**Product:** horizontal rack-type spline rolling machine

**Who needs it, and why**
- Makers of axle and gearbox shafts who now hob their splines.
- Cold rolling between two toothed racks takes seconds and makes no chips.

**What it must do**
- Roll 30-degree splines, 16/32 pitch, 57.15 mm pitch diameter, 50 to 100 mm long from the shaft's end.
- Take shafts 450 to 800 mm long, loaded by hand.
- Finish at least 150 shafts an hour.
- Let the operator correct the rolled diameter in steps of 0.01 mm with the racks in place.
- Accept new racks up to 0.8 mm over height, the stock for regrinding.

**Loads**
- Rolling presses the racks apart with up to 300 kN. They may open by no more than 0.2 mm.
- Each slide needs up to 36 kN to draw its rack through, way friction included.

**Must fit**
- Racks 1,219 mm long and 120 mm wide, with 203.2 mm between their seats.
- Supply 400 V, 50 Hz, three-phase, 63 A.
- A plain concrete floor without a pit. Floor space 5.0 x 4.5 m, with the electrical cabinet open.
- Dry mass at most 16 t.

**Environment and safety**
- Forming oil floods the work; none may reach the floor.
- CE marking. No single failed switch may let the slides run with a guard open.

**Volume, cost, maker**
- 20 machines a year; factory cost at most EUR 260,000.
- We are a machine tool builder that buys its castings. The assembly crane lifts 6 t, and our two welders are busy with sheet and tanks.

# The design

**Working out the job**

1. **Stroke and time.** A rack has 1,219 mm of teeth. They must stand clear of the shaft before and after rolling, so I add 51 mm at each end: 1,321 mm. At 150 an hour a shaft has 24 s. Rolling in 4.3 s needs 307 mm/s.

**A frame that 300 kN cannot open**

2. **Three castings.** A one-piece frame would weigh nearly 9 t, and our crane lifts 6 t. A welded frame would need more heavy welding than two welders can give. So there is a plinth, a lower base and an upper base, hollow, with 25 mm walls and cross ribs, which also keeps the mass down. The bases meet at axis height, 1,115 mm, behind a throat 565 mm deep. Twelve M48 studs clamp them.

3. **Closed front.** An open C would be easier to load. But the force acts 410 mm ahead of the nearest studs, so the racks would tilt and roll a tapered spline. Two C45 tie bars, 205 x 65 mm, close the front and leave 386 mm between them for loading. If they carried everything, their weakest section, through two counterbored holes, would see 300,000 / (2 x 10,000) = 15 N/mm², or up to about 50 with the bending from keys about 25 mm off its middle. Their 760 mm between keys would stretch by 0.04 mm.

**Two slides in step**

4. **Drive.** Servo screws would need two large drives, which the cost aim does not favour. One cylinder of the same size for both slides would need 72,000 / 5,890 = 12.2 N/mm², or 122 bar, and would send half its force through gearing on every stroke. I use two cylinders, bore 100 and rod 50, pulling on the rod side: 5,890 mm² x 7 N/mm² = 41 kN each at 70 bar. That side also takes a quarter less oil than the full bore, so the same pump rolls faster.

5. **Timing.** A 50-tooth gear, module 5, idles between a rack on each slide. It turns about the work axis, so both slides can be alike. If a slide jams on the return, its axle takes 2 x 7,854 x 10.5 = 165 kN. The roller bearing is rated at 550 kN static. The teeth, with 82 kN on a 60 mm face, must still be worked out.

6. **Guides.** The ductile iron slides run on bronze plates over hardened steel ways. With the work 180 mm from a slide's end, the front plate sees roughly 6 N/mm². A T-shaped head under two retainers carries the upper slide and keeps the lower one from rearing.

**Setting the size**

7. **Wedge under each rack.** Shims would mean taking the rack out. A 1:50 wedge on a 2 mm pitch screw changes the height by 0.04 mm a turn, and the dial has 20 ticks of 0.002 mm. The wedge draws back 51 mm, which lowers the seat by 1.02 mm for new racks. It also goes 8 mm the other way, 0.16 mm, to make up for the frame's spring.

**Getting the shaft in**

8. **Carriage on an arm.** Loading between the racks would put hands beside the teeth. The shaft lies on a vee outside, and a carriage takes it in by 457 mm. Tailstock and rest shift in T-slots to suit its length. A sprung tail sleeve gives 10 mm for differences in length. The head centre sits in a quill with 92 mm of adjustment, which sets the spline's length.

**Oil and power**

9. **Two-section pump.** 217 L/min at 70 bar is 25 kW of oil power, which suits a 30 kW motor. At the 105 bar relief setting the same flow would take 38 kW, too much for 63 A. So the large section unloads at 75 bar, and the small one goes on alone at creep speed.

10. **Unit behind the frame.** In line with the frame, its 1.96 m lid would bring the length to about 6 m. It stands behind, on its own rubber mounts, joined only by hoses and cables.

11. **Forming oil.** The plinth is the sump. Oil drains through the lower base, and sloping gutters along the front and ends catch what runs down outside.

12. **Guards.** Two aluminium doors cover the throat on either side of the tie bars. Each has a roller switch in one safety channel and a coded sensor in the other.

**Making**

- Plinth, bases and arm: GJL-300, cast round foam patterns. At 20 a year this saves large wooden patterns and core boxes. Foam needs no draft, but the boxes need openings to let the sand out.
- Slides: GJS-600, cast, stress relieved and milled, with the lug for the piston rod cast on.
- Ways and retainers: straight 42CrMo4 bars, milled, induction hardened and ground. They bolt on, so they can be replaced.
- Forming racks: D2, milled soft, hardened through and ground.
- Timing racks: 16MnCr5, case hardened and ground. Gear: 42CrMo4, hobbed and nitrided.
- Doors, covers, gutters and tank: laser-cut sheet or plate, folded where needed.
- Bought: motor, pump, valves, cooler, carriage cylinder, bearings, centres, switches, hoses, hinges and electrical devices.

**Assembly**

1. Level the plinth on six screws and pads; bolt on the lower base.
2. Fit its cylinder, ways, slide and retainers.
3. Build the headstock with the timing gear aside, and lower it into mesh.
4. Build up the upper base aside, about 4.9 t; lower it and tighten the studs.
5. Grind the upper tie-bar keys to fit, then fit the bars.
6. Add covers, gutters, arm, carriage and tailstock.
7. Pipe the machine, set the hydraulic unit and connect its hoses.
8. Hang the doors, wire, phase the racks and roll trial shafts.

**Check against the brief**

- Spline 50 to 100 mm long: met with centre holes up to 12 mm across; the head centre's point can stand 40 to 132 mm behind the racks' front edge, and the shaft's end lies up to 10 mm further. The form, from racks drawn for 36 teeth, is to be tested.
- Shafts 450 to 800 mm: not met at the short end. The tailstock shifts far enough, but short shafts are nose-heavy on the vee: the middle of a plain 450 mm one lies 50 to 100 mm ahead of it, so it will tip, and its 9 kg can fall on a foot. Before release the carriage needs a catch that holds the shaft's tail down whenever the head centre does not carry its nose, which costs some handling time.
- 150 an hour: to be tested. Rolling 4.3 s, return 5.7 s and carriage 2 x 2.3 s make 14.6 s of the 24 s, before creep and handling.
- Diameter steps of 0.01 mm: the dials allow them, as one tick on both racks is 0.004 mm; to be tested with the racks' screws, slackened for setting, tight again.
- Racks 0.8 mm over height: met, 1.02 mm.
- Opening at most 0.2 mm: to be tested; estimated at 0.1 mm.
- 36 kN a slide: not shown. 41 kN leaves 5 kN, and each bar of back pressure on the piston's full side costs 0.8 kN. Under 300 kN, each 0.01 of friction coefficient costs 3 kN. The line losses must be worked out before release, then tested: above 75 bar the slides only creep, and a stroke takes 32 s.
- Rack width, 120 mm, and seat distance, 203.2 mm: met. Rack length: missed; a 20 mm lug at each end makes it 1,259 mm. Lugs and clamps must move in, unless the buyer means the teeth alone.
- 63 A: to be tested; estimated peak 58 A once the motor has started. Its start must still be checked against the fuse.
- Floor without a pit: met.
- Floor space: to be checked once the loading gap's guard has its place; without it about 4.5 x 4.1 m, the swing of the cabinet's door included.
- Dry mass: met, estimated at 13 to 14 t.
- No oil on the floor: to be tested.
- Single switch failure: to be tested; the two door channels are there for it.
- CE marking: not met. The loading gap has no door; holding two buttons guards only the carriage's feed. A hand can reach the racks on either stroke, so before release the gap needs a guard that stops both slides in time, even with one failed switch or valve, but leaves the pump running while shafts are loaded. Its kind is still to be chosen; its distance from the racks depends on the slides' stopping time, still to be measured, and may cost floor space. The model still lacks both this guard and the carriage's catch.
- Factory cost: not costed; that must come before release. Cylinders instead of servo screws, and foam patterns, serve it.

Trade-offs I accept: upper tie-bar keys ground to fit on each machine; and a piston rod that must be freed from its slide to reach the gland. Still open: 0.3 mm of backlash at each timing mesh, which trial shafts must prove; if they fail, thicker shims under the timing racks must reduce it.

design.py (build123d, millimetres) builds the pieces and their assembly, and ends with product, the parts list, where each made piece names the folder of its shop programs. Its other words: bodies: what moves as one, the first standing still; joins: how the copies of a body hold; joints: a tree, each at 0 in the pose drawn; stops: copies that meet at the end of a range; couples: gears, screws, belts and cables; followers: pushed along until they touch; springs: their two ends; order: each copy with the way it comes from, and how far; show: about six seconds of the product at work; yearly: how many are made in a year; spec: the ratings, loads, sizes and flows of such a product; drives: what moves each axis; tools: tool points with their payload; harnesses: wires and cables with their ends, holds and runs, cut to length; fills: oil, gas, sand, potting or vacuum in a vessel, not drawn. Part 1 of 10:

FILE: design.py
"""Horizontal rack-type spline rolling machine. x runs along the slides, y = 0 is the front of the bases, z = 0 the floor."""
from collections import namedtuple
from math import atan, ceil, copysign, cos, degrees, pi, radians, sin, sqrt, tan

from build123d import *


X, Y, Z, ORIGIN = Vector(1, 0, 0), Vector(0, 1, 0), Vector(0, 0, 1), Vector(0, 0, 0)
CUT, SIDES = Mode.SUBTRACT, (-1, 1)
ABOVE, BELOW = (Align.CENTER, Align.CENTER, Align.MIN), (Align.CENTER, Align.CENTER, Align.MAX)


def mid(span):
    return (span[0] + span[1]) / 2


def size(span):
    return span[1] - span[0]


def both(half):
    return (-half, half)


def around(middle, width):
    return (middle - width / 2, middle + width / 2)


def inside(span, margin):
    return (span[0] + margin, span[1] - margin)


def row(middle, pitch, count):
    return [middle + pitch * (k - (count - 1) / 2) for k in range(count)]


def grid(xs, ys, zs):
    xs, ys, zs = ([v] if isinstance(v, (int, float)) else v for v in (xs, ys, zs))
    return [Vector(x, y, z) for x in xs for y in ys for z in zs]


def facing(point, way, across=None):
    return Plane(point, x_dir=across, z_dir=way).location


# ---------------------------------------------------------------- Sizes; a pair is a span (from, to)

FIT, SEAM = 0.05, 0.2  # running clearance; gap at the corners of folded boxes
CLEARANCE = {3: 3.4, 4: 4.5, 5: 5.5, 6: 6.6, 8: 9, 10: 11, 12: 13.5, 16: 17.5, 20: 22, 24: 26}
COUNTERBORE = {4: 8, 5: 10, 6: 11, 8: 15, 10: 18, 12: 20, 16: 26, 20: 33, 24: 40}
PITCH = {3: 0.5, 4: 0.7, 5: 0.8, 6: 1, 8: 1.25, 10: 1.5, 12: 1.75, 16: 2, 20: 2.5, 24: 3, 30: 3.5, 36: 4, 48: 5}  # ISO 261, coarse
KEY, KEYWAY = (90, 22, 14), (-9, 5.4)  # DIN 6885 A; depth of its way on either side of the joint
CORD, CORD_DEPTH, CORD_W = 3.5, 2.8, 4.8  # O-rings and their grooves, ISO 3601

# Frame
AXIS = 1115  # height of the work axis, and of the joint between the bases
HALF, TOP, CORNER, CROWN = 1714, 1830, 40, 39
DEPTH = 1100
THROAT, GAP = 565, 524
BED, ROOF = around(AXIS, GAP)  # the faces that carry the ways
WALL, DECK, RIB, WEB, CORE_R = 25, 40, 20, 30, 12  # the web stands under the work and carries the oil ducts
RIB_X = (-1400, -850, -300, 300, 850, 1400)
CHANNEL_Y, CHANNEL_HALF, CHANNEL_FLOOR = (155, 405), HALF - WALL, 640  # room for the cylinder
SEAT_PAD, DRAIN_X, DRAIN_D, PIPE_HOLE = 5, (-1125, -575, -150, 575, 1125), 80, 70
TUNNEL_HALF, TUNNEL_Z, WRENCH_HOLE = 160, (1015, 1245), 32  # room for the headstock, shut by a cover behind
STUD_D, STUD_Y, STUD_Z, STUD_BOSS, STUD_THREAD = 48, (660, 1000), (1035, 1910), 104, 80
FLANGE_Y, FLANGE_T, FLANGE_SCREW_Y = 1175, 45, 1138  # rear foot of the lower base
PLINTH_HALF, PLINTH_Z = 1722, (28, 470)
PLINTH_DEPTH, SUMP_PLUG, SUMP_GLASS = 1330, (-1125, 75), (-575, 205)
CLEAN_OUT_Y, CLEAN_OUT_Z, SUMP_COVER_T, SUMP_COVER_RIM = (550, 900), (72, 222), 10, 30  # in both ends, in line with the ribs' openings, for a rake
POCKET_X, POCKET_W, POCKET_Z, POCKET_DEPTH, JACK_IN = (-1615, 0, 1615), 175, (68, 193), 120, 50
FLOOR_PAD, FLOOR_PAD_OUT, DIMPLE, FOOT_PAD = (145, 220, 20), 75, 5, (260, 12)
PAD, PAD_HALF, LOWER_PAD_Z, UPPER_PAD_Z = 15, 490, 624, 1575  # machined pads under the tie bars
TIE_X, TIE_Y, TIE_Z = (193, 398), (-80, -PAD), (634, 1586)
TIE_KEY, TIE_KEY_Z, TIE_PITCH = (180, 50, 28), (730, 1490), 140  # keys
EYES, EYE_BOSS = ((-430, 400), (430, 400), (200, 830)), 45
HOIST_Y, HOIST_Z, HOIST_BOSS = (90, 1000), 720, (90, 80)  # M36 in the lower base's ends for four hoist rings of 8 t, which lift the whole machine
SPARE_X, SPARE_Z = (-1460, -1025, -590, 590, 755, 1025, 1460), 839  # blind tapped holes for attachments under the lower front way, blanked by screws
HATCH_X, HATCH_Z, HATCH_T = both(182), (1650, 1780), 10
LOADER_HOLES = ((-136, 1562), (-149, 1532), (-136, 1429), (-149, 1402), (149, 1562))  # x, z of the spare tapped holes between the tie bars
UPPER_SPARE_Z, LABEL_PAD_X, LABEL_PAD_Z, LABEL_PAD = 1402, (-660, -593), (1392, 1454), 2  # open tapped holes over the left opening; a raised pad under the stop box
PLATES = {"name plate": ((-1562, -1262), (1539, 1604)), "number plate": ((-1393, -1346), (1488, 1517)), "warning plate": ((-782, -592), (1645, 1848))}
BADGE, BADGE_SIZE, PLATE_T = (-1449, 1503), (50, 32), 1.5

# Gutters, end covers, shelves
GUTTER_X, GUTTER_Z, GUTTER_FALL, GUTTER_W, GUTTER_H, GUTTER_T = (195, 1776), 466, 2.5, 42, 50, 2
SPOUT, SPOUT_D, SPOUT_L = Vector(20, -4, 15 - GUTTER_H), 20, 44  # a tube at each gutter's low end leads through the plinth's wall into the sump
STRIP_END, STRIP_H, STRIP_PITCH, STRIP_SCREW_Z, DRIP_OVER = 1700, 37, 207, 25, 14
END_GUTTER_Y, END_GUTTER_Z, END_GUTTER_W, END_GUTTER_FALL = (-24, 1058), 562, 56, 1.5  # they fall toward the front gutters
POST_X, RETURN_X, COVER_T = 1647, 1605, 3
BACK_X, BACK_Y = (TUNNEL_HALF, RETURN_X - 1), THROAT - COVER_T  # sheets that keep the oil from the joint of the bases
LEDGE_Y, LEDGE_Z, LEDGE_PITCH, LEDGE_LEG = (45, 555), 1120, 115, 32
FLAP_Y, FLAP_Z, FLAP_T = (6, 340), (910, 1112), 3
SHELF_X, SHELF_Y, SHELF_Z, SHELF_T, SHELF_PITCH = (300, 1476), 470, 1016, 3, 433
BRACKET_T, BRACKET_W, BRACKET_H, BRACKET_L = 5, 36, 84, 65

# Ways and slides, given for the lower set; the upper set is the same, turned about the work axis
STROKE, FROM_HOME = 1321, 230
WAY_HALF, WAY_Y, WAY_TOP = 1645, ((0, 110), (450, 560)), 905
SLIDE_X, SLIDE_Y, SLIDE_Z = (-1220, 360), (10, 550), (913, 958)
LINE_Y = mid(SLIDE_Y)
NECK_W, T_HEAD_W, T_HEAD_T, RETAINER_TOP = 186, 240, 30, 895
LUG_X, LUG_W, LUG_BOSS = (-1210, -1110), 130, (80, 4)
NECK_Y = inside(around(LINE_Y, NECK_W), FIT)  # guides each slide between its retainers
GIB_L, GIB_H, GIB_T, GIB_SLOPE, GIB_HEAD, GIB_SCREW_Y, GIB_SPACER = 300, 36, 12, 1 / 50, (12, 38), 26, 8
WIPER_T, WIPER_LIP, SLIDE_WIPER, CARRIAGE_WIPER = 2.5, 6, (98, 25, 18, 60), (28, 18, 12, 14)  # length, height, height and pitch of the holes
WAY_EDGE, WAY_CAP_T, WAY_CAP_PLAY = 1.5, 5.8, 0.15  # the caps are bedded in epoxy on the screws' heads
TRAY_X, TRAY_Z, TRAY_END, TRAY_T = (-1357, 510), (928, 974), (290, 455), 4  # its return ends on a slant
DOG_X, DOG_Z, DOG_Y = (326, 511), (1280, 1315), (-14, SLIDE_Y[0])
DOG_GUARD_Z, DOG_GUARD_T, DOG_GUARD_GAP, DOG_GUARD_LAP = (1270, 1323), 3, 4, 100  # shuts the dogs in where they cross the loading opening, and runs on behind the tie bars

# Way oil: a junction bar behind each base holds a metering cartridge for every outlet, and each has a drilled duct of its own in the base's web
# No joint of a way sees the pump's 20 bar. The 11 outlets pass 28.5 cm3/min of its 200; their checks open at 0.5 bar, and keep the ducts full between shots
MAIN_D, MAIN_Z, DUCT_D = 7, 1780, 5  # two mains in ribs of the upper base feed the header and the arm
OIL_Y = around(LINE_Y, 390)  # outlets at x = 0, which the slides never uncover
METER_D, METER_L = 8, 12  # thread M8 x 1
DRIP_TROUGH, OIL_GROOVE = (10, 3), (4, 1.5)  # width and depth of the grooves on the upper slide's head, and of those in sliding faces
DUCT_RING, DUCT_RING_SEAT, WAY_DUCT_Z = (8, 2), (12, 1.5), BED + 22  # an O-ring seals each duct where it passes from junction bar to base, and from base to way
HEADER_X, HEADER_PORT_L, FAR_OUTLET_X, ARM_PORT = (-1625, -130), 18, -1200, (62, 1545)
MAIN_X = (ARM_PORT[0], HEADER_X[1])
DRIP_Y, QUILL_OIL_Y, GEAR_OIL_Y = around(LINE_Y, 212), 630, 600
OUTLETS = {"lower": [(OIL_Y[1], BED), (OIL_Y[0], BED)],  # y and z, from the rear, in a base that lies as the lower one does
           "upper": [*((y, 2 * AXIS - TUNNEL_Z[1]) for y in (QUILL_OIL_Y, GEAR_OIL_Y)), (OIL_Y[1], BED), *((y, CHANNEL_FLOOR) for y in DRIP_Y[::-1]), (OIL_Y[0], BED)]}
JUNCTION_BAR_W, JUNCTION_BAR_Y, JUNCTION_BAR_END, CARTRIDGE_PITCH, BAR_INLET_Z = 50, (DEPTH, DEPTH + 30), 620, 20, 1705
CARTRIDGE_Z = {side: [JUNCTION_BAR_END - 25 - CARTRIDGE_PITCH * k for k in range(len(points))] for side, points in OUTLETS.items()}
JUNCTION_BAR_Z = {side: (zs[-1] - 15, JUNCTION_BAR_END) for side, zs in CARTRIDGE_Z.items()}
CARTRIDGE_ROOM, CARTRIDGE_NOSE = (9, 20), 6  # under its thread M10 x 1: diameter and depth of the room that the gallery feeds, and the reamed seat of its nose
GEAR_DRIP = Vector(100, 510, 1212)  # where a tube drips on the timing gear
ARM_INLET_X, ARM_DUCT_X, ARM_DUCT_Y, ARM_DUCT_Z = -170, both(82), (-620, -32), 866

# Tooling
DAYLIGHT, WORK_D, SPLINE_MODULE, SPLINE_ANGLE = 203.2, 57.15, 25.4 / 16, 30  # 36 teeth, 16/32 diametral pitch
SEAT_Z, PITCH_Z = AXIS - DAYLIGHT / 2, AXIS - WORK_D / 2
RACK_X, RACK_Y, RACK_LUG, RACK_LUG_H = (-1040, 179), (190, 310), 20, 25
RACK_LEAD, RACK_TAIL = (800, 1.5), (100, 0.3)  # length and drop of the rising tips, and of the relief, in which the whole teeth sink
SPLINE_CREST, RACK_RADII = 0.5, (0.5, 0.3)  # ANSI B92.1 fillet root: the racks' roots size the crests at 58.74, their tips roll the roots at 53.98; radii of tip and root
RACK_SLOTS, RACK_SLOT, RACK_BOLTS, RACK_BOLT_Z = row(-383, 131, 7), (12, 6), row(mid(RACK_X), 267, 4), 1036
HOLDER_X, HOLDER_Y, HOLDER_FLOOR, LIP_TOP, HEEL_TOP = (-1100, 345), (90, 430), 974, 1008, 990
FENCE_Y, FENCE_TOP = (RACK_Y[1], 350), 1065
WEDGE_X, WEDGE_Y, WEDGE_T, WEDGE_SLOPE, WEDGE_TRAVEL = (-1045, 255), (145, RACK_Y[1]), 33, 1 / 50, 51
WEDGE_RISE, RACK_HOLE = 8, (14.5, 22)  # travel past the nominal size, for the frame's spring; the side bolts' holes let the rack follow
WEDGE_SCREW_Z, WEDGE_SCREW_D, WEDGE_PITCH, WEDGE_THREAD, WEDGE_SQUARE = 989, 16, 2, 30, (12, 14)
FORK_X, FORK_GAP = HOLDER_X[0] - WEDGE_RISE, around(mid(RACK_Y), 44)  # the wedge's two prongs carry the seat under the tail clamp at every setting
FORK_FLOOR = FORK_X - WEDGE_TRAVEL - 1
SEAT_SCREW_X, SEAT_SCREW_Y = (-700, 0), mid((WEDGE_Y[0], RACK_Y[0]))  # they keep seat and wedge in the holder while the rack is out
CLAMP_L, CLAMP_H, CLAMP_PITCH, CLAMP_HEEL = 60, 52, 90, (10, 1)  # the tail clamp passes the forming force on to the end block; its step is ground to phase a pair of racks
BLOCK_X, BLOCK_Y, BLOCK_TOP, DIAL_D, DIAL_L = (-1202, HOLDER_X[0]), (90, 350), 1073, 56, 18
DIAL_TICKS, TICK_D, TICK_L, DIAL_PIN_D, DIAL_PIN_Z = 20, 1.5, 4, 6, -9
SCALE_X, SCALE_Z, SCALE_Y, INDEX_X, INDEX_Z = (-889, -825), (974, 988), (86, 89), (-880, -839), (962, 973)  # the scale shows where the wedge stands
SCALE_POST, POST_D, POST_SLOT, MARK = Vector(SCALE_X[1] - 7, SCALE_Y[1], mid(SCALE_Z)), 8, 10, (0.2, 0.3)  # it reaches the wedge through the holder's lip
SCALE_ZERO = SCALE_X[0] + 11
SCALE_MARKS = [(SCALE_ZERO + x, SCALE_Z[0], SCALE_Z[0] + (2 if x % 10 else 3.5)) for x in range(-WEDGE_RISE, WEDGE_TRAVEL, WEDGE_PITCH)]  # one a turn
INDEX_MARKS = [(SCALE_ZERO, INDEX_Z[1] - 4, INDEX_Z[1])]
WEDGE_SCREW_THREAD = (size(BLOCK_X) + 9, WEDGE_X[0] - BLOCK_X[0] + WEDGE_THREAD)

# Main cylinders
BORE, ROD, TUBE_D, PISTON_L, END_L, END_W, SPIGOT = 100, 50, 120, 58, 90, 140, 16
CYLINDER_X, CYLINDER_Z, TIE_SQUARE, TIE_ROD, ROD_THREAD = 20, 715, 104, 16, 36
FOOT_W, FOOT_T = 236, 30
GLAND_D, GLAND_L, GLAND_FLANGE, GLAND_CIRCLE = 70, 30, (110, 20), 88
GLAND_WIPER, GLAND_SEAL, GLAND_RING, SPIGOT_RING = (-18, -13), (-9, -1.5), 18, 8.5  # grooves, from the faces of the head
CUSHION_L, SPEAR_D, CUSHION_GAP = 25, 30, (0.3, 1.6)  # tapered plugs that throttle the outflow at the stroke's ends
PISTON_D, PISTON_SEAL, GUIDE_TAPE, GUIDE_Z = 99.4, (85, 12), (95, 10), (9, 49)  # grooves: root and width
PILOT_D, PILOT_END, PILOT_RING, PISTON_PITCH, ROD_END_L, ROD_FLATS = 40, 10, -10, 2, 72, (46, 14)
ROD_FLOAT = (1, 0.1)  # the rod floats in the slide's lug, across and along: its two nuts are locked on each other, so the gland carries no slide
TUBE_L = STROKE + PISTON_L + 2 * SPIGOT
HEAD_PORT_X = CYLINDER_X + END_L / 2
CAP_PORT_X = HEAD_PORT_X + END_L + TUBE_L
CYLINDER_PADS = ((-WEB, CYLINDER_X + END_L + 20), (CAP_PORT_X - END_L / 2 - 20, CAP_PORT_X + END_L / 2 + 15))
PISTON_X = CYLINDER_X + END_L + SPIGOT + FROM_HOME
ROD_SHOULDER, ROD_END = LUG_X[1] - PISTON_X, LUG_X[0] - ROD_END_L - PISTON_X
TIE_ROD_Z, TIE_ROD_THREAD = (-24, TUBE_L + END_L + 19), 35
PISTON_THREAD = (PILOT_END + 4, PISTON_L - 2)

# Timing gear and headstock
TIMING_MODULE, TIMING_TEETH, BACKLASH = 5, 50, 0.3  # 0.24 of it is left with the upper slide hanging on its retainers
SHIM_T, SHIM_Y = 0.5, (437, 548)  # under each timing rack: chosen to set the mesh, and changed to take up wear
TIMING_R = TIMING_MODULE * TIMING_TEETH / 2
TIMING_X, GEAR_Y, TIMING_FOOT = (-1190, 330), (480, 540), (445, 975)
GEAR_BEARING = (100, 150, 67)  # NNF 5020, 550 kN static; a blocked slide puts twice a cylinder's force on it, 165 kN at most
GEAR_HUB, SNAP_RING = 54, (156, 146, 2.5)  # the gear is held between two rings in the bearing's grooves: outside, root and thickness
BEARING_PROUD = (GEAR_BEARING[2] - size(GEAR_Y)) / 2
HOUSING_Y, HOUSING_W, HOUSING_FOOT = (580, 1000), 160, (2 * TUNNEL_HALF - FIT, 30)  # the foot fits between the tunnel's walls, which take the gear's side force
HOUSING_HEAD, HOUSING_SCREW_X = (200, 70), 130  # width and length of the block that carries the gear bracket
BRACKET_FLANGE, BRACKET_D, BRACKET_CIRCLE, REAR_CAP_L = 34, 196, 160, 40  # eight M16: 36 kN each with a slide blocked
QUILL_D, QUILL_Y, QUILL_RANGE, QUILL_PITCH = 70, (347, 860), (-32, 60), 2.5
QUILL_KEY_Y, QUILL_KEY = 700, (12, 50, 5)
QUILL_BORE, DRIFT_SLOT, BRACKET_SPIGOT = (32, 150), (12, (96, 126)), (100, 20)
QUILL_SCREW_D, QUILL_THREAD, QUILL_SQUARE, QUILL_NUT_Z = 20, (-205, -50), (14, 23), (-25, 15)
MT4, MT2 = (31.267, 0.0519, 102.5), (17.78, 0.05, 64)  # Morse tapers: mouth, taper, length
HEAD_CENTRE_L, TAIL_CENTRE_L = 85, 30

# Arm, carriage, tailstock, work rest
ARM_HALF, ARM_TIP, ARM_TOP, ARM_BOTTOM, ARM_KNEE, ARM_CHIN, ARM_R, ARM_NOSE_R = 130, -1572, 908, 470, -930, 672, 38, 110
ARM_WALL, ARM_SLOT, ARM_DECK, ARM_DRAIN = 16, 65, 850, (-60, 510)
ARM_CORE_PLUG = (ARM_HALF, -905, 613)
ARM_FLANGE_HALF, ARM_FLANGE_Y, ARM_FLANGE_TOP = 190, (-45, -PAD), 900
END_PLATE_HALF, END_PLATE_Z, END_PLATE_T, END_PLATE_BEVEL = 120, (838, ARM_TOP), 20, (85, 42)
KEEPER_X, KEEPER_Y, KEEPER_T = (72, ARM_HALF), (ARM_TIP, -48), 22
GUARD_Y, GUARD_Z, GUARD_T = (-1578, -68), (877, 943), 5
CARRIAGE_Y, CARRIAGE_Z, CARRIAGE_HALF, FEED = (-1500, -480), (882, 912), 95, 457
T_SLOT_X, T_SLOT = both(30), (12, 19, 8, 20)  # T-slot 12: throat, head room's width and height, depth
FEED_Z, FEED_Y, FEED_PORT_Y, FEED_SQUARE, FEED_ROD = 755, (-835, -80), (-810, -105), 75, 28  # cylinder 50/28
PORT_SEAL, NIPPLE_THREAD = (28, 20.7, 1.5), 12.5  # bonded seal M20: outside, bore, thickness
FEED_LUG_Y, STOP_Z, FEED_SEAT = (-1440, -1400), 809, FEED_Z - FEED_SQUARE / 2
TAIL_HALF, TAIL_Y, TAIL_TOP, TAIL_FOOT_Y, TAIL_FOOT_T = 48, (-1088, -945), 1181, (-1145, -895), 25
TAIL_CAP_D, TAIL_CAP_L, TAIL_FLANGE_Y, TAIL_CIRCLE = 98, 27, (-912, -895), 78
BUSH_D, SLEEVE_D, SLEEVE_Y, SLEEVE_TRAVEL, SLEEVE_CAP_T = 64, 56, (-1020, -872), 10, 10
BUSH_PRESS, BUSH_CLOSES = 0.06, 0.05  # the bushing is bored over size by what pressing takes off
TAIL_BEARING_Y, SPINDLE_NOSE_Y = (-992, -952), -862  # back to back
SPRING_L = SLEEVE_Y[0] - SLEEVE_CAP_T - TAIL_Y[0]
SPRING_D, SPRING_WIRE, SPRING_COILS, SPRING_FREE = 40, 5.5, 5, 70  # 45 N/mm: 550 N fitted, 1000 N at full travel
SLEEVE_THREAD, SLEEVE_KEY, SPINDLE_SEAL, NOSE_WIPER = (50, 1.5, 14), (7, 2.5), (35, 47, 7), (64, 4)
STEM_END, SPINDLE_END = TAIL_Y[0] - TAIL_CAP_L - 34 - SLEEVE_Y[0], TAIL_BEARING_Y[0] - 9 - SPINDLE_NOSE_Y
SPINDLE_RELIEF = (SPINDLE_END + 8.5, SPINDLE_END + 10.5)
TAIL_NECK_D, TAIL_NECK_Y = 84, mid((TAIL_Y[1], TAIL_FLANGE_Y[0]))
REST_Y, REST_HALF, REST_TOP, REST_FOOT_Y, REST_T = (-515, -503), 50, 1048, -615, 12
VEE_HALF, VEE_Z, VEE_T, VEE_ROOT, VEE_MOUTH, VEE_R, LINER_T = 60, (965, 1126), 20, 1068, 48, 6.5, 6
VEE_SLOT_X, VEE_SLOT_Z, REST_HOLE_Z = both(38), (973, 1086), row(1008, 28, 3)  # the vee is set for shanks of 10 to 60
TRIP_Y = -1460
FLAG_X, FLAG_Y, FLAG_T, FLAG_GAP = (-49, -69, -162), (-957, -929), 4, 6  # foot, web and tip of the flag that tells that the carriage is in

# Doors; their sizes are taken from the hinge's axis, with the door shut and hanging
DOOR_X, HINGE_Y, RIGHT_HINGE_Z, LEFT_HINGE_Z, RIGHT_OPEN, LEFT_OPEN = 1068, -75, 1386, 822, 174, 180
DOOR_W, DOOR_H, DOOR_DEPTH, DOOR_T = 1324, 555, 52, 2  # aluminium, 5.5 kg with its fittings: 60 N at the handle lifts one
DOOR_LIP = 72  # the outer flange returns over the end cover, 6 off it
RIM_DEPTH, RIM_NOTCHES = -HINGE_Y - 6, ((48, 26, 42), (-444, 42, 36))  # the free edge shuts to 6 off the frame; x, width and floor of its notches at the left conduits
KNUCKLE, LEAF_W, LEAF_T, KNUCKLES, HINGE_L = 5, 30, 2, 11, 1300
FRICTION_L, FRICTION_D, FRICTION_T = 98, 14, 3  # a hinge at either end brakes a door's way down with 9 N m; its weight turns it with 15.5
FRICTION_X, PIANO_L = both((HINGE_L - FRICTION_L) / 2), HINGE_L - 2 * (FRICTION_L + 2)
RAIL_T, RAIL_HALF, RAIL_H, RAIL_HOLE = 3, 575, 62, 22
HANDLE_Z, HANDLE_HOLES, HANDLE_H = -262, (125, 25), 36
CATCH_X, CATCH_DROP, CATCH_W, CATCH_T, CATCH_FOOT, CATCH_LEG = (-315, -529), 48, 40, 5, 12, 64  # right door, left door; the sensors stand beyond the rim
CODED_D, CODED_L, CODED_STUD, ACTUATOR_L, CODED_GAP = 25, 20, (12, 40), 8, 3  # a coded sensor, which the door never touches, is its second interlock
DOOR_STOP_D, DOOR_STOP_Z, STOP_STUD = 24, (-144, -200), (8, 14)  # an open door rests against a rubber-tipped stop, the right one's on a boss
MAGNET_D, MAGNET_AT, BUFFER_X = 22, Vector(600, RIM_DEPTH, -450), (-400, -100)  # a shut door lies on its edge buffer, and its magnet holds it beside the left striker

# Controls
STATION_X, STATION_Z, STATION_DEPTH, BOX_T, BOX_LIP = (-1186, -785), (1431, 1847), 153, 2, 24
BUTTON_X, BUTTON_Z, BUTTON_PITCH, BUTTON_HOLE = -989, 1640, 65, 30.5  # 30 mm devices
PANEL = (("green lamp", "red lamp", "red lamp", "button", "button"),
         ("button", "selector", "red lamp", "button", "button"),
         ("green lamp", "amber lamp", "green lamp", "red lamp", "button"),
         ("button", "button", "white lamp", "red lamp", "button"),
         ("blank", "button", "selector", "blank", "blank"))
FLIP_PIN = (-12, 39.5)  # hinge of the cover over the two set-up buttons
PULL_COVER = (70, 46, 30)  # on the main conduit's elbow: length, width, and height over the corner
PANEL_Y = -STATION_DEPTH - BOX_T
STOP_BOX_X, STOP_BOX_Z, STOP_BOX_DEPTH, STOP_LID_T = (-690, -595), (1462, 1567), 120, 4
JUNCTION_Y, JUNCTION_Z, JUNCTION_DEPTH = (100, 500), (1462, 1832), 190
TROUGH_X, TROUGH_Z, TROUGH_DEPTH = (500, 1500), (1580, 1634), 44
CABINET_X, CABINET_Z, CABINET_DEPTH = (-1400, -500), (620, 1420), 300
SWITCH_L, SWITCH_HEAD, SWITCH_W, SWITCH_Z, SWITCH_HOLES = 78, 32, 40, 1347, (Vector(-30, 0, -15), Vector(30, 0, 15))
LEVER_X, LEVER_L = (SWITCH_L + SWITCH_HEAD) / 2, 12
TRAVEL_SWITCHES = ("stroke end", "slow down", "home")  # painted with the machine
LEVER_SET, LEVER_WAYS = 12, (-1, 1, -1, 1, 1, -1)  # the levers are set toward their dogs, which turn them by 29 degrees, each its own way
PRESSED = {"carriage out": 29}
VALVE_PLATE_X, VALVE_PLATE_Z, VALVE_PLATE_T = (550, 712), (528, 780), 35
SETTING_VALVES, HUB_D, HUB_Z, LEVER_BALL = ((705, 122), (556, 38)), (45, 41, 33), (16, 46), (22, 60)  # z and angle of each lever; diameter and reach of its ball
# Two flow regulators each bleed up to 50 L/min of the large pump section to the tank: the slides run at 307 down to 165 mm/s, and the creep stays 41
VALVE_X, BLEED_X, BLEED_Z, BLEED_GALLERY = mid(VALVE_PLATE_X), around(mid(VALVE_PLATE_X), 46), 575, (20, 650)  # to the tank, from the pump; diameter and z in the manifold
VALVE_BLOCK_X, VALVE_BLOCK_Z, VALVE_BLOCK_T = around(VALVE_X, 84), (533, 730), 40  # behind the plate, in a window of the base
VALVE_THREAD, VALVE_ROOM, VALVE_NOSE = (22.23, 1.814, 15), (20.4, 24), (15.87, 34)  # cavity of size 10: 7/8-14 UNF, the side port's room, the reamed seat of the nose
BLEED_DUCT, BLEED_DUCT_Y = 11, (-16.5, 12)  # one riser joins the side ports, the other the noses

# Inside cabinet, station and junction box; x and y lie in the back wall, and z points at the door
CABINET_W, CABINET_H = size(CABINET_X), size(CABINET_Z)
LID_GAP, LID_RIM, LID_X, LID_OPEN = 5, 20, (-CABINET_W / 2 - 16, CABINET_W / 2 + 7), 180  # the door laps over the box, on a seal
LID_Z, FRAME_T = CABINET_DEPTH + LID_GAP + BOX_T, 4
CAM_Z = CABINET_DEPTH - FRAME_T - LID_Z  # the latches' cams turn behind the frame
PIVOT_D, PIVOT_L, PIVOT_PIN, PIVOT_PITCH, LATCH_X, LATCH_PITCH, CAM_L, CAM_RAMP = 12, 60, 6, 560, -400, 500, 38, (7, 2.8)
CABINET_STOP_X, CABINET_STOP_L = -1655, LID_Z - 2 * LID_RIM + PIVOT_D  # the open door leans on two stops, by its rims
MOUNT_PLATE, MOUNT_BOSS_D, MOUNT_PILOT, MOUNT_BOSS, MOUNT_T = (770, 730), 25, 12, 15, 3
MOUNT_Z = BOX_T + MOUNT_BOSS + MOUNT_T
HAT, LONG_HAT, SHORT_HAT = (35, 27, 7.5, 1), (-265, 380), 336  # rail TH35, IEC 60715: width, web, height, thickness; the lengths
ROW_Y, POWER_X, EARTH_X, ENTRY_Z = (215, 5, -185), 345, 283, 100
TRUNKING_X, TRUNKING_Y, TRUNKING, TRUNKING_SLOT, TRUNKING_SCREWS = (-280, 240), (325, 105, -95), (40, 60, 1.5), (10, 20), 400
RISER_TRUNKING = (TRUNKING_X[0] - TRUNKING[0] / 2 - 2, TRUNKING_Y[0] + TRUNKING[0] / 2 - size(TRUNKING_X) / 2)
MAIN_SWITCH, MAIN_SWITCH_Y, MAIN_TERMINALS, EARTH_SCREW, EARTH_SPACER, DOOR_STUD = (76, 130, 95), 210, 62, (410, -230), 10, (380, -120)
SPINE_X, LOOM_Y, BUS_Y = 162, 100, 135  # ways of the wires round the station's rail
TIE_MOUNT, TIE_STUD, TIE_EYE, RING_T, FEEDER_D, FLEX_D = (16, 30, 10), 11, 9.5, 1.5, 20.3, 8  # the cables are 4 x 16 and 4 x 1.5 mm2
TOOTHED = (8.4, 15, 0.8)  # washers of the earth joints, DIN 6797 A: bore, outside, thickness
CABLE_GLANDS = {40: (46, 40, 12, 26), 32: (36, 34, 11, FEEDER_D), 16: (19, 23, 8, FLEX_D)}  # by thread: flats, height, thread length, cable
MOTOR_ROOM, SMALL_ROOM = (90, 130), (28, 52)  # width and depth of terminal boxes, from the entry
STOP_WAY_D, STOP_WAY = 18, (Vector(STATION_X[1] - 30, 0, 1520), Vector(mid(STOP_BOX_X), 0, mid(STOP_BOX_Z)))  # wires pass behind the base's wall

Device = namedtuple("Device", "width height depth nose shoulder top bottom front", defaults=[""])  # the last three name its terminals
DEVICES = {
    "Line contactor": Device(55, 114, 130, 68, 91, "1 3 5", "2 4 6", "L1 L2 L3 A1 A2 21 22"),
    "Soft starter": Device(70, 160, 165, 100, 110, "PE 1 3 5", "E U V W", "A1 A2 ON 95 96"),
    "Pump breaker": Device(45, 97, 86, 45, 60, "1 3 5 L1 L2", "2 4 6"),
    "Pump contactor": Device(45, 58, 68, 35, 48, "1 3 5 A1", "2 4 6 A2"),
    "Supply breaker": Device(35.6, 85, 68, 45, 44, "1 3", "2 4"),
    "Control breaker": Device(17.8, 85, 68, 45, 44, "1", "2"),
    "Power supply": Device(60, 125, 113, 110, 100, "P M", "L1 L2 PE"),
    "Safety relay": Device(22.5, 100, 110, 60, 80, "A1 A2 13 23", "14 24 S33 S34", "S11 S12 S21 S22"),
    "Controller": Device(130, 100, 70, 50, 47, "L M I0 I1 I2 I3", "1L Q0 Q1 Q2 Q3 Q4 Q5 Q6 Q7 2L Q8 Q9"),
    "Bus coupler": Device(44, 100, 70, 50, 47, "L M", ""),
    "Panel module": Device(70, 100, 70, 50, 47, "L M", ""),
    "Input module": Device(45, 100, 70, 50, 47, "M I0 I1 I2 I3 I4 I5", ""),
    "Terminal strip": Device(83.2, 48, 40, 30, 30, *(" ".join(f"{k}{end}" for k in range(1, 17)) for end in "ab")),
    "Supply terminals": Device(64, 60, 60, 42, 45, "PE L1 L2 L3", "1 2 3 4"),
    "Earth block": Device(60, 60, 55, 36, 42, "1", "2 3 4", "5 6 7"),
}
RAILS = {  # the rail's place in its box, where its first device begins, and the devices by their tags
    "upper rail": ("cabinet", Pos(mid(LONG_HAT), ROW_Y[0], MOUNT_Z), -60, {"F2": "Control breaker", "G1": "Power supply", "F1": "Supply breaker", "Q2": "Pump breaker"}),
    "middle rail": ("cabinet", Pos(mid(LONG_HAT), ROW_Y[1], MOUNT_Z), -260, {"A1": "Controller", "K0": "Safety relay", "K2": "Pump contactor"}),
    "lower rail": ("cabinet", Pos(mid(LONG_HAT), ROW_Y[2], MOUNT_Z), -300, {tag: "Terminal strip" for tag in ("X1", "X2", "X3", "X24", "X0")}),
    "station rail": ("station", Pos(-20, 0, BOX_T), -166, {"A2": "Bus coupler", "A3": "Panel module", "A4": "Input module", "X4": "Terminal strip", "X5": "Terminal strip"}),
    "junction rail": ("junction box", Pos(-35, 0, BOX_T) * Rot(0, 0, 90), -32, {"X6": "Supply terminals"}),
}

# Pipes and hose
SOCKET = 18  # length of tube within a fitting
INSET = {8: 12, 12: 14, 16: 10, 20: 22, 25: 24, 30: 26, 38: 28, 42: 30, 50: 32}  # from a port or an elbow's corner to the tube's end
CONDUIT_INSET, SWITCH_STAND, LUBE_STAND = 10, 45, 15  # a stand is the height of an elbow over its port
PIPE_X, PIPE_Y, PIPE_END_X, PIPE_Z, PIPE_END_Z, UNION_X = 165, -38, 1755, (390, 334), (368, 287), (1228, 1611)
BULKHEAD_X, BULKHEAD_Z, BULKHEAD_T, BULKHEAD_OUT, BULKHEAD_FOOT = 200, (310, 414), 4, 64, 62  # the angle that carries the elbows under the arm
BULKHEAD_THREAD, BULKHEAD_SEAT, SET_X = (30, 2), 66, 330  # from the elbow's corner to the tube's end; the pipes fall from their set on
THROTTLE_L, CHECK_L, PIPE_CLIP_X = 56, 140, 1526
COCK, COCK_L, COCK_BALL, NOZZLE_TIP = (-88, -66, 1520), 118, 28, (0, 0, 1184)
HEADER_STAND, HEADER_JOINTS, VENT_H, TWIN_CLIP_X = 24, (-1053, -400), 52, (-555, -195)  # the first joint has an air vent
HOSE_Y, HOSE_Z, HOSE_D, HOSE_X = 1170, (795, 1605), 70, 2113
HOSE_BLOCK_X, HOSE_BLOCK_H, HOSE_CORE, FERRULE = (1510, 1610), 100, (38, 25), (46, 76)  # a hose DN25, bent at ten diameters, lies in the sleeve that shows
HOSE_NUT, HOSE_GRIP, HOSE_ELBOW, HOSE_STAND = 20, 50, 0.8, 60  # the unit's hoses: lengths of nut and ferrule, an elbow's radius in diameters, and its height over its port
MANIFOLD_X, MANIFOLD_Z, PORT_Y, RUN_Y, FEED_RUN_Y = (450, 1220), (600, 850), 1240, 1380, 1345
NG25_PORTS = {"P": (11.9, 28.55), "A": (-11.9, -28.55), "T": (-35.7, 28.55), "B": (35.7, -28.55)}  # ISO 4401-08; the valve is piloted and drained within
NG25_BOLTS = [*((x, y) for x in both(65.1) for y in both(46.05)), (-11.9, 46.05), (11.9, -46.05)]
NG25_PINS = [(29.4, 50.85), (-35.7, -46.05)]  # holes 7.5 x 8 for the valve's locating pins
NG6_PORTS = {"P": (1.25, -10.4), "A": (-7.55, 0), "T": (1.25, 10.4), "B": (9.95, 0)}
UNLOADER_PORTS, UNLOADER, VALVE_FOOT = {"T": (-45, 0), "in": (0, 0), "P": (45, NG25_PORTS["P"][1])}, (160, 116, 95), 41
MAIN_GALLERY, CROSS_GALLERY, TANK_GALLERY, REDUCER_H, GAUGE_X, SPILL_X = 24, 25, 38, 40, 710, MANIFOLD_X[1] - 42
WORK_Y, SUPPLY_Y = around(HOSE_Y, 2 * NG25_PORTS["P"][1])  # planes of the galleries A and B, and of P and T
RELIEF_CAVITY = ((36, 22), (32, 56), (28, 75))  # diameter and depth of its thread, of the room that spills to the tank, and of its nose
G14, G12, G34 = (13.16, 1.337), (20.96, 1.814), (26.44, 1.814)  # ISO 228
G1, G114, G112, G2, G212 = ((d, 2.309) for d in (33.25, 41.91, 47.8, 59.61, 75.18))
Saddle = namedtuple("Saddle", "width length height pitch")  # a half of a pipe clamp, DIN 3015
SADDLES = {20: Saddle(30, 50, 18, 33), 25: Saddle(30, 50, 18, 33), 30: Saddle(30, 59, 21, 40)}
STAY_W, STAY_T, STAY_FOOT, SADDLE_Y = 60, 6, 70, (500, 950)
OVER_TOP = TOP + SADDLES[25].height
SUMP_PUMP, RISER_X, LINE_FILTER_D, LINE_FILTER_Z = (-215, 1250, PLINTH_Z[1]), -110, 80, (700, 920)

# Hydraulic unit
TANK_X, TANK_Y, TANK_Z, TANK_T, TANK_END_T, TANK_LID_T = (-300, 1500), (1470, 2184), (100, 680), 5, 20, 15  # the manholes' screws end blind in the thick ends
LID_TOP = TANK_Z[1] + TANK_LID_T
MOTOR_X, MOTOR_Y, MOTOR_BED_T, SHAFT_H = 450, 1900, 25, 200
PUMP_X, PUMP_BRACKET_T = MOTOR_X + 186, 25
SHAFT_Z = LID_TOP + MOTOR_BED_T + SHAFT_H
FILTER, BREATHER = (1350, 1640, LID_TOP), (1280, 2020, LID_TOP)
FLOAT_SWITCH, FLOAT_DROP, FLOAT_HEAD = (-205, 1520, LID_TOP), 270, 70
COOLER_X, COOLER_Y, COOLER_H, COOLER_D, COOLER_PORTS, COOLER_FEET = (130, 830), 1600, 95, 150, 520, (400, 120)
COOLER_TOP = LID_TOP + 2 * COOLER_H
BAFFLE_X, BAFFLE_TOP, DRAIN_Z = 1150, 440, 125
MACHINE_MOUNT, MOUNT_STUD, TANK_FOOT = (120, 46), (16, PITCH[16], 100), (130, 20)  # the unit is levelled on four rubber mounts, and only hoses and cables join it to the machine
MANHOLE_Z, MANHOLE_D, MANHOLE_CIRCLE, MANHOLE_RIM, GASKET_T = 400, 300, 340, 380, 2
LID_HATCH, LID_OVERHANG, SHACKLE_D = (1005, 1990, LID_TOP), 60, 26  # the strainer is reached through the hatch; the unit is slung by the lid's corners
BRACKET_RIB_Y, BRACKET_RIB_T, BRACKET_FOOT, BRACKET_TOP = 104, 12, (84, 160), (110, SHAFT_H + 120)
PUMP_PORT_X, SUCTION_D, SUCTION_BORE, SUCTION_Z, SUCTION_THREAD = PUMP_X + 134, 76, 66, (325, SHAFT_Z - 58), 26
SMALL_PUMP_X = PUMP_X + 250
STRAINER_D, STRAINER_L, STRAINER_THREAD, GROMMET_D = 130, 175, 22, 84
HOOD_X, HOOD_HALF = (-16, 159), 112  # guard over the coupling
SILL_X, SILL_H = (HOOD_X[0] + 2, HOOD_X[0] + 36), 112
BAR, UNLOAD_BAR, RELIEF_BAR, FEED_BAR, SLIDE_SPEED, MOTOR_RPM = 70, 75, 105, 25, 307, 1475


# ---------------------------------------------------------------- Places

TWIN = Pos(0, 0, AXIS) * Rot(0, 180, 0) * Pos(0, 0, -AXIS)  # from the lower set to the upper
SET_PLACES = {"lower": Location(), "upper": TWIN}


def swapped(y, x=0):
    """Half a turn about an upright line."""
    return Pos(x, y) * Rot(0, 0, 180) * Pos(-x, -y)


def on_axis(y, way=Y):
    return facing((0, y, AXIS), way, X)


def on_front(x, y, z):
    return facing((x, y, z), -Y, X)


def on_cylinder(x, way=X, y=0, z=0):
    return facing((x, LINE_Y + y, CYLINDER_Z + z), way, Y)


def point(place, *local):
    return (place * Pos(*local)).position


RIGHT_HINGE = Pos(DOOR_X, HINGE_Y, RIGHT_HINGE_Z)
LEFT_HINGE = Pos(-DOOR_X, HINGE_Y, LEFT_HINGE_Z) * Rot(0, 180, 0)
RIGHT_DOOR, LEFT_DOOR = RIGHT_HINGE * Rot(-RIGHT_OPEN, 0, 0), LEFT_HINGE * Rot(-LEFT_OPEN, 0, 0)
RIGHT_GUTTER = Pos(GUTTER_X[0], 0, GUTTER_Z) * Rot(0, -GUTTER_FALL, 0)
LEFT_GUTTER = Pos(-GUTTER_X[0], 0, GUTTER_Z) * Rot(0, GUTTER_FALL, 0)
GUTTER_ENDS = [place * facing((s * x - GUTTER_T / 2, 0, 0), X, Y) for s, place in ((1, RIGHT_GUTTER), (-1, LEFT_GUTTER)) for x in inside((0, size(GUTTER_X)), -GUTTER_T / 2)]
SPOUTS = [place * facing((s * SPOUT.X, SPOUT.Y, SPOUT.Z), Y) for s, place in ((1, RIGHT_GUTTER), (-1, LEFT_GUTTER))]
END_GUTTERS = {s: Pos(s * HALF, mid(END_GUTTER_Y), END_GUTTER_Z) * Rot(END_GUTTER_FALL, 0, 0) * Rot(0, 0, 90 - 90 * s) for s in (1, -1)}
SUMP_COVERS = {s: facing((s * PLINTH_HALF, mid(CLEAN_OUT_Y), mid(CLEAN_OUT_Z)), s * X, Y) for s in (1, -1)}
TO_LEFT_SHELF = Pos(-2 * mid(SHELF_X), 0, 0)
CLAMP_SCREW_X = inside(RACK_X, -(CLAMP_L + RACK_LUG) / 2)
SWITCHES = {name: Pos(x, -SWITCH_W / 2, SWITCH_Z) * Rot(0, 0, turn) for name, x, turn in (
    ("left door", -1578, 180), ("stroke end", -708, 180), ("slow down", 658, 0), ("home", 824, 180), ("right door", 1575, 0))}
SWITCHES["carriage out"] = Pos(0, -1614, 958) * Rot(0, 0, 90) * Rot(-90, 0, 0)
SWITCH_LEVERS = [place * Pos(LEVER_X, 0, 0) * Rot(0, 0, way * (PRESSED.get(name, 0) - LEVER_SET)) for (name, place), way in zip(SWITCHES.items(), LEVER_WAYS)]
BARE_SWITCHES = [name for name in SWITCHES if name not in TRAVEL_SWITCHES]
STRIKERS = [door * Pos(p.X, 0, p.Z) * Rot(0, turn, 0) for side, hinge, door, turn in (("right", RIGHT_HINGE, RIGHT_DOOR, 0), ("left", LEFT_HINGE, LEFT_DOOR, 180))
            for p in [point(hinge.inverse() * SWITCHES[f"{side} door"], LEVER_X + LEVER_L, 0, -37)]]
CATCH_PLATES = [door * Pos(x, 0, -DOOR_H) for door, x in zip((RIGHT_DOOR, LEFT_DOOR), CATCH_X)]
DOOR_SENSORS = [point(hinge, x, -HINGE_Y, -DOOR_H - CATCH_DROP) for hinge, x in zip((RIGHT_HINGE, LEFT_HINGE), CATCH_X)]
STOP_TIPS = [point(door, 0, KNUCKLE - DOOR_STOP_D / 2, z) for door, z in zip((RIGHT_DOOR, LEFT_DOOR), DOOR_STOP_Z)]  # centres of the domes
DOOR_STOP_L, ACTUATOR = round(DOOR_STOP_D / 2 - STOP_TIPS[1].Y), facing((0, -HINGE_Y - CODED_L - CODED_GAP - ACTUATOR_L, -CATCH_DROP), Y)
SENSOR = Pos(-ARM_HALF - GUARD_T - SWITCH_W / 2, -440, 946)
GREASE = facing((TAIL_NECK_D / 2, TAIL_NECK_Y, AXIS), X, Y)
GIBS = [Pos(x, NECK_Y[0], SLIDE_Z[0] - GIB_H / 2) * Rot(0, turn, 0) for x, turn in zip(SLIDE_X, (0, 180))]
PLATE_Y = around(LINE_Y, 440)  # middles of the bearing plates
SLIDE_WIPERS = [Pos(x, y, WAY_TOP) * Rot(0, 0, 90 * s) for s, x in zip(SIDES, SLIDE_X) for y in PLATE_Y]
CARRIAGE_WIPERS = [Pos(x, y, CARRIAGE_Z[0]) * Rot(0, 0, turn) for y, turn in zip(CARRIAGE_Y, (0, 180)) for x in both(mid((ARM_SLOT, CARRIAGE_HALF)))]

AT = {
    "plinth": Pos(0, 0, PLINTH_Z[0]),
    "lower base": Pos(0, 0, PLINTH_Z[1]),
    "upper base": Pos(0, 0, AXIS),
    "right tie bar": Pos(mid(TIE_X), TIE_Y[1], mid(TIE_Z)),
    "left tie bar": Pos(-mid(TIE_X), TIE_Y[1], mid(TIE_Z)),
    "splash strip": Pos(0, TIE_Y[1], 1016),
    "dog guard": Pos(0, TIE_Y[1], mid(DOG_GUARD_Z)),
    "tie bar plate": Pos(TIE_X[0] + 21, TIE_Y[0], 1003),
    "hatch": Pos(0, 0, mid(HATCH_Z)),
    "rear cover": Pos(0, DEPTH, AXIS),
    **{name: on_front(mid(xs), 0, mid(zs)) for name, (xs, zs) in PLATES.items()},
    "badge": on_front(BADGE[0], 0, BADGE[1]),
    "end gutter": END_GUTTERS[1],
    "sump cover": SUMP_COVERS[1],
    "end cover": Pos(HALF, 0, AXIS),
    "ledge": Pos(HALF - COVER_T, mid(LEDGE_Y), LEDGE_Z),
    "flap": Pos(POST_X + FLAP_T / 2, FLAP_Y[0], FLAP_Z[0]),
    "back sheet": Pos(mid(BACK_X), THROAT, AXIS),
    "shelf": Pos(mid(SHELF_X), BACK_Y, SHELF_Z),
    "way": Pos(0, 0, BED),
    "retainer": Pos(0, WAY_Y[0][1], BED),
    "slide": Pos(mid(SLIDE_X), LINE_Y, SLIDE_Z[0]),
    "bearing plate": Pos(mid(SLIDE_X), SLIDE_Y[0], WAY_TOP),
    "gib": GIBS[0],
    "tray": Pos(mid(TRAY_X), SLIDE_Y[0], TRAY_Z[0]),
    "dog": Pos(DOG_X[0], DOG_Y[1], DOG_Z[0]),
    "holder": Pos(HOLDER_X[0], HOLDER_Y[0], SLIDE_Z[1]),
    "wedge": Pos(WEDGE_X[0], mid(RACK_Y), HOLDER_FLOOR),
    "scale": Pos(SCALE_POST),
    "index": Pos(mid(INDEX_X), HOLDER_Y[0], mid(INDEX_Z)),
    "rack": Pos(RACK_X[0], RACK_Y[1], SEAT_Z),
    "end block": Pos(BLOCK_X[1], BLOCK_Y[0], SLIDE_Z[1]),
    "wedge screw": facing((BLOCK_X[0], mid(RACK_Y), WEDGE_SCREW_Z), X, Y),
    "timing rack": Pos(0, GEAR_Y[0], SLIDE_Z[1]),
    "head": on_cylinder(CYLINDER_X + END_L),
    "cap": on_cylinder(CYLINDER_X + END_L + TUBE_L),
    "gland": on_cylinder(CYLINDER_X),
    "piston": on_cylinder(PISTON_X),
    "housing": Pos(0, HOUSING_Y[0], AXIS),
    "gear bracket": on_axis(GEAR_Y[0]),
    "quill": on_axis(QUILL_Y[0]),
    "quill nut": on_axis(QUILL_Y[1]),
    "quill key": Pos(0, QUILL_KEY_Y, AXIS + HOUSING_W / 2),
    "rear cap": on_axis(HOUSING_Y[1]),
    "collar": on_axis(HOUSING_Y[1] + REAR_CAP_L + FIT),
    "arm": Pos(0, ARM_FLANGE_Y[1], ARM_TOP),
    "end plate": Pos(0, ARM_TIP, ARM_TOP),
    "switch bracket": Pos(0, ARM_TIP, ARM_TOP),
    "keeper": Pos(KEEPER_X[0], mid(KEEPER_Y), ARM_TOP),
    "guard": Pos(ARM_HALF, mid(GUARD_Y), GUARD_Z[0]),
    "left guard": Pos(-ARM_HALF, mid(GUARD_Y), GUARD_Z[0]) * Rot(0, 0, 180),
    "carriage": Pos(0, CARRIAGE_Y[0], CARRIAGE_Z[0]),
    "feed lug": Pos(0, FEED_LUG_Y[1], CARRIAGE_Z[0]),
    "feed cylinder": Pos(0, FEED_Y[0], FEED_Z),
    "trip": Pos(T_SLOT_X[1], TRIP_Y, CARRIAGE_Z[1]),
    "flag": Pos(FLAG_X[1], mid(FLAG_Y), CARRIAGE_Z[1]),
    "tailstock": Pos(0, TAIL_Y[0], CARRIAGE_Z[1]),
    "tail bushing": on_axis(TAIL_Y[0]),
    "tail sleeve": on_axis(SLEEVE_Y[0]),
    "tail cap": on_axis(TAIL_Y[0], -Y),
    "nose cap": on_axis(TAIL_FLANGE_Y[1]),
    "rest": Pos(0, REST_Y[0], CARRIAGE_Z[1]),
    "vee": Pos(0, REST_Y[1], VEE_ROOT),
    "rail": RIGHT_HINGE,
    "door": RIGHT_DOOR,
    "catch plate": CATCH_PLATES[0],
    "gutter": RIGHT_GUTTER,
    "station": on_front(mid(STATION_X), 0, mid(STATION_Z)),
    "panel": Pos(mid(STATION_X), PANEL_Y, mid(STATION_Z)),
    "button guard": Pos(BUTTON_X + BUTTON_PITCH, PANEL_Y, BUTTON_Z + 2 * BUTTON_PITCH),
    "stop box": on_front(mid(STOP_BOX_X), 0, mid(STOP_BOX_Z)),
    "junction box": facing((-HALF, mid(JUNCTION_Y), mid(JUNCTION_Z)), -X, -Y),
    "trough": Pos(mid(TROUGH_X), 0, mid(TROUGH_Z)),
    "cabinet": facing((mid(CABINET_X), DEPTH, mid(CABINET_Z)), Y, -X),
    "valve plate": Pos(mid(VALVE_PLATE_X), 0, mid(VALVE_PLATE_Z)),
    "bulkhead": Pos(BULKHEAD_X, 0, mid(BULKHEAD_Z)),
    "pipe clip": Pos(PIPE_CLIP_X, 0, PIPE_END_Z[0] + 3),

    "hose block": Pos(mid(HOSE_BLOCK_X), DEPTH, HOSE_Z[0]),
    "manifold": Pos(MANIFOLD_X[0], DEPTH, MANIFOLD_Z[0]),
    "slide valve": Pos(mid(BLEED_X) - 12, HOSE_Y, MANIFOLD_Z[1]),
    "unloader": Pos(MANIFOLD_X[1] - 310, HOSE_Y, MANIFOLD_Z[1]),
    **{name: Pos(MANIFOLD_X[1] - 110, HOSE_Y + 5, MANIFOLD_Z[1] + z) * Rot(0, 0, 180) for name, z in (("reducer", 0), ("feed valve", REDUCER_H))},
    "lubricator": Pos(400, DEPTH, 1590) * Rot(0, 0, 180),
    **{f"{side} junction bar": place * Pos(0, DEPTH, JUNCTION_BAR_END) for side, place in SET_PLACES.items()},
    "tank": Pos(mid(TANK_X), mid(TANK_Y), TANK_Z[0]),
    "tank end": Pos(TANK_X[1] + TANK_END_T / 2, mid(TANK_Y), 0),
    "tank lid": Pos(mid(TANK_X), mid(TANK_Y), TANK_Z[1]),
    "motor bed": Pos(MOTOR_X, MOTOR_Y, LID_TOP),
    "motor": Pos(MOTOR_X, MOTOR_Y, LID_TOP + MOTOR_BED_T),
    "pump bracket": Pos(PUMP_X, MOTOR_Y, LID_TOP + MOTOR_BED_T),
    "pump": facing((PUMP_X, MOTOR_Y, SHAFT_Z), -X, -Y),
    "level gauge": facing((mid(TANK_X), TANK_Y[1], 500), Y, -X),
    "cooler": Pos(mid(COOLER_X), COOLER_Y, LID_TOP),
    "filter": Pos(FILTER) * Rot(0, 0, 180),
    "baffle": Pos(BAFFLE_X, mid(TANK_Y), TANK_Z[0] + TANK_T),
    "manhole": facing((TANK_X[1] + TANK_END_T, mid(TANK_Y), MANHOLE_Z), X, Y),
}
AT |= {name: AT[box] * place * Pos(0, 0, HAT[2]) for name, (box, place, *_) in RAILS.items()}
AT |= {name: AT["cabinet"] * place for name, place in (
    ("cabinet door", Pos(mid(LID_X), 0, LID_Z) * Rot(180, 0, 0)), ("pivot", facing((LID_X[1] + PIVOT_D / 2, 0, LID_Z - LID_RIM + PIVOT_D / 2), Y, X)),
    ("main switch", facing((CABINET_W / 2, MAIN_SWITCH_Y, ENTRY_Z), X, -Z)), ("door stud", facing((*DOOR_STUD, LID_Z - BOX_T), -Z)))}
PIVOTS = [AT["pivot"] * Pos(0, 0, z) for z in both(PIVOT_PITCH / 2)]
LATCHES = [AT["cabinet"] * Pos(LATCH_X, y, LID_Z) for y in both(LATCH_PITCH / 2)]
TRUNKINGS = [AT["cabinet"] * place for place in (*(Pos(mid(TRUNKING_X), y, MOUNT_Z) for y in TRUNKING_Y), Pos(*RISER_TRUNKING, MOUNT_Z) * Rot(0, 0, 90))]
FITTED = {tag: (kind, AT[rail] * Pos(first + sum(DEVICES[other].width + 1 for other in list(tags.values())[:k]) + DEVICES[kind].width / 2, 0), rail)
          for rail, (_, _, first, tags) in RAILS.items() for k, (tag, kind) in enumerate(tags.items())}
FITTED |= {tag: (kind, AT[rail] * Pos(x - mid(LONG_HAT), 0), rail) for tag, kind, rail, x in (
    ("K1", "Line contactor", "middle rail", POWER_X), ("XE", "Earth block", "middle rail", EARTH_X), ("T1", "Soft starter", "lower rail", POWER_X - 9))}
TO_UPPER_BLOCK = Pos(0, 0, HOSE_Z[1] - HOSE_Z[0])
TO_LEFT_END = swapped(mid(TANK_Y), mid(TANK_X))
TANK_FEET = [end * Pos(TANK_X[1] + 70, mid(TANK_Y), MACHINE_MOUNT[1]) for end in (Location(), TO_LEFT_END)]
MOUNT_HOLES = grid(0, both(size(TANK_Y) / 2 - 70), 0)
MACHINE_MOUNTS = [foot * Pos(hole) for foot in TANK_FEET for hole in MOUNT_HOLES]
TANK_OPENINGS = [AT["manhole"], TO_LEFT_END * AT["manhole"], Pos(LID_HATCH)]
SLIDE_PORTS, FEED_PORTS, UNLOAD_PORTS = ({name: point(AT[valve], *p, 0) for name, p in ports.items()}
                                         for valve, ports in (("slide valve", NG25_PORTS), ("reducer", NG6_PORTS), ("unloader", UNLOADER_PORTS)))
JACKS = grid(POCKET_X, (JACK_IN, PLINTH_DEPTH - JACK_IN), FLOOR_PAD[2] - DIMPLE)
MOTOR_FEET = [point(AT["motor"], p) for p in grid((-438, -133), both(159), 0)]  # IEC 200L
COUPLING, COUPLING_SCREWS = facing((MOTOR_X, MOTOR_Y, SHAFT_Z), X, Y), ((27.5, 57.5, 60), (15.875, 40, 155))  # radii of shaft and hub, place
TIE_RODS = [(y, z) for y in both(TIE_SQUARE / 2) for z in both(TIE_SQUARE / 2)]
VALVE_SEATS = [on_front(VALVE_X, -VALVE_PLATE_T, z) * Rot(0, 0, angle) for z, angle in SETTING_VALVES]


def devices(*kinds):
    """Places on the station's panel that hold these kinds of device."""
    return [on_front(x, PANEL_Y, z) for line, z in zip(PANEL, row(BUTTON_Z, -BUTTON_PITCH, 5))
            for kind, x in zip(line, row(BUTTON_X, BUTTON_PITCH, 5)) if kind.endswith(kinds)]
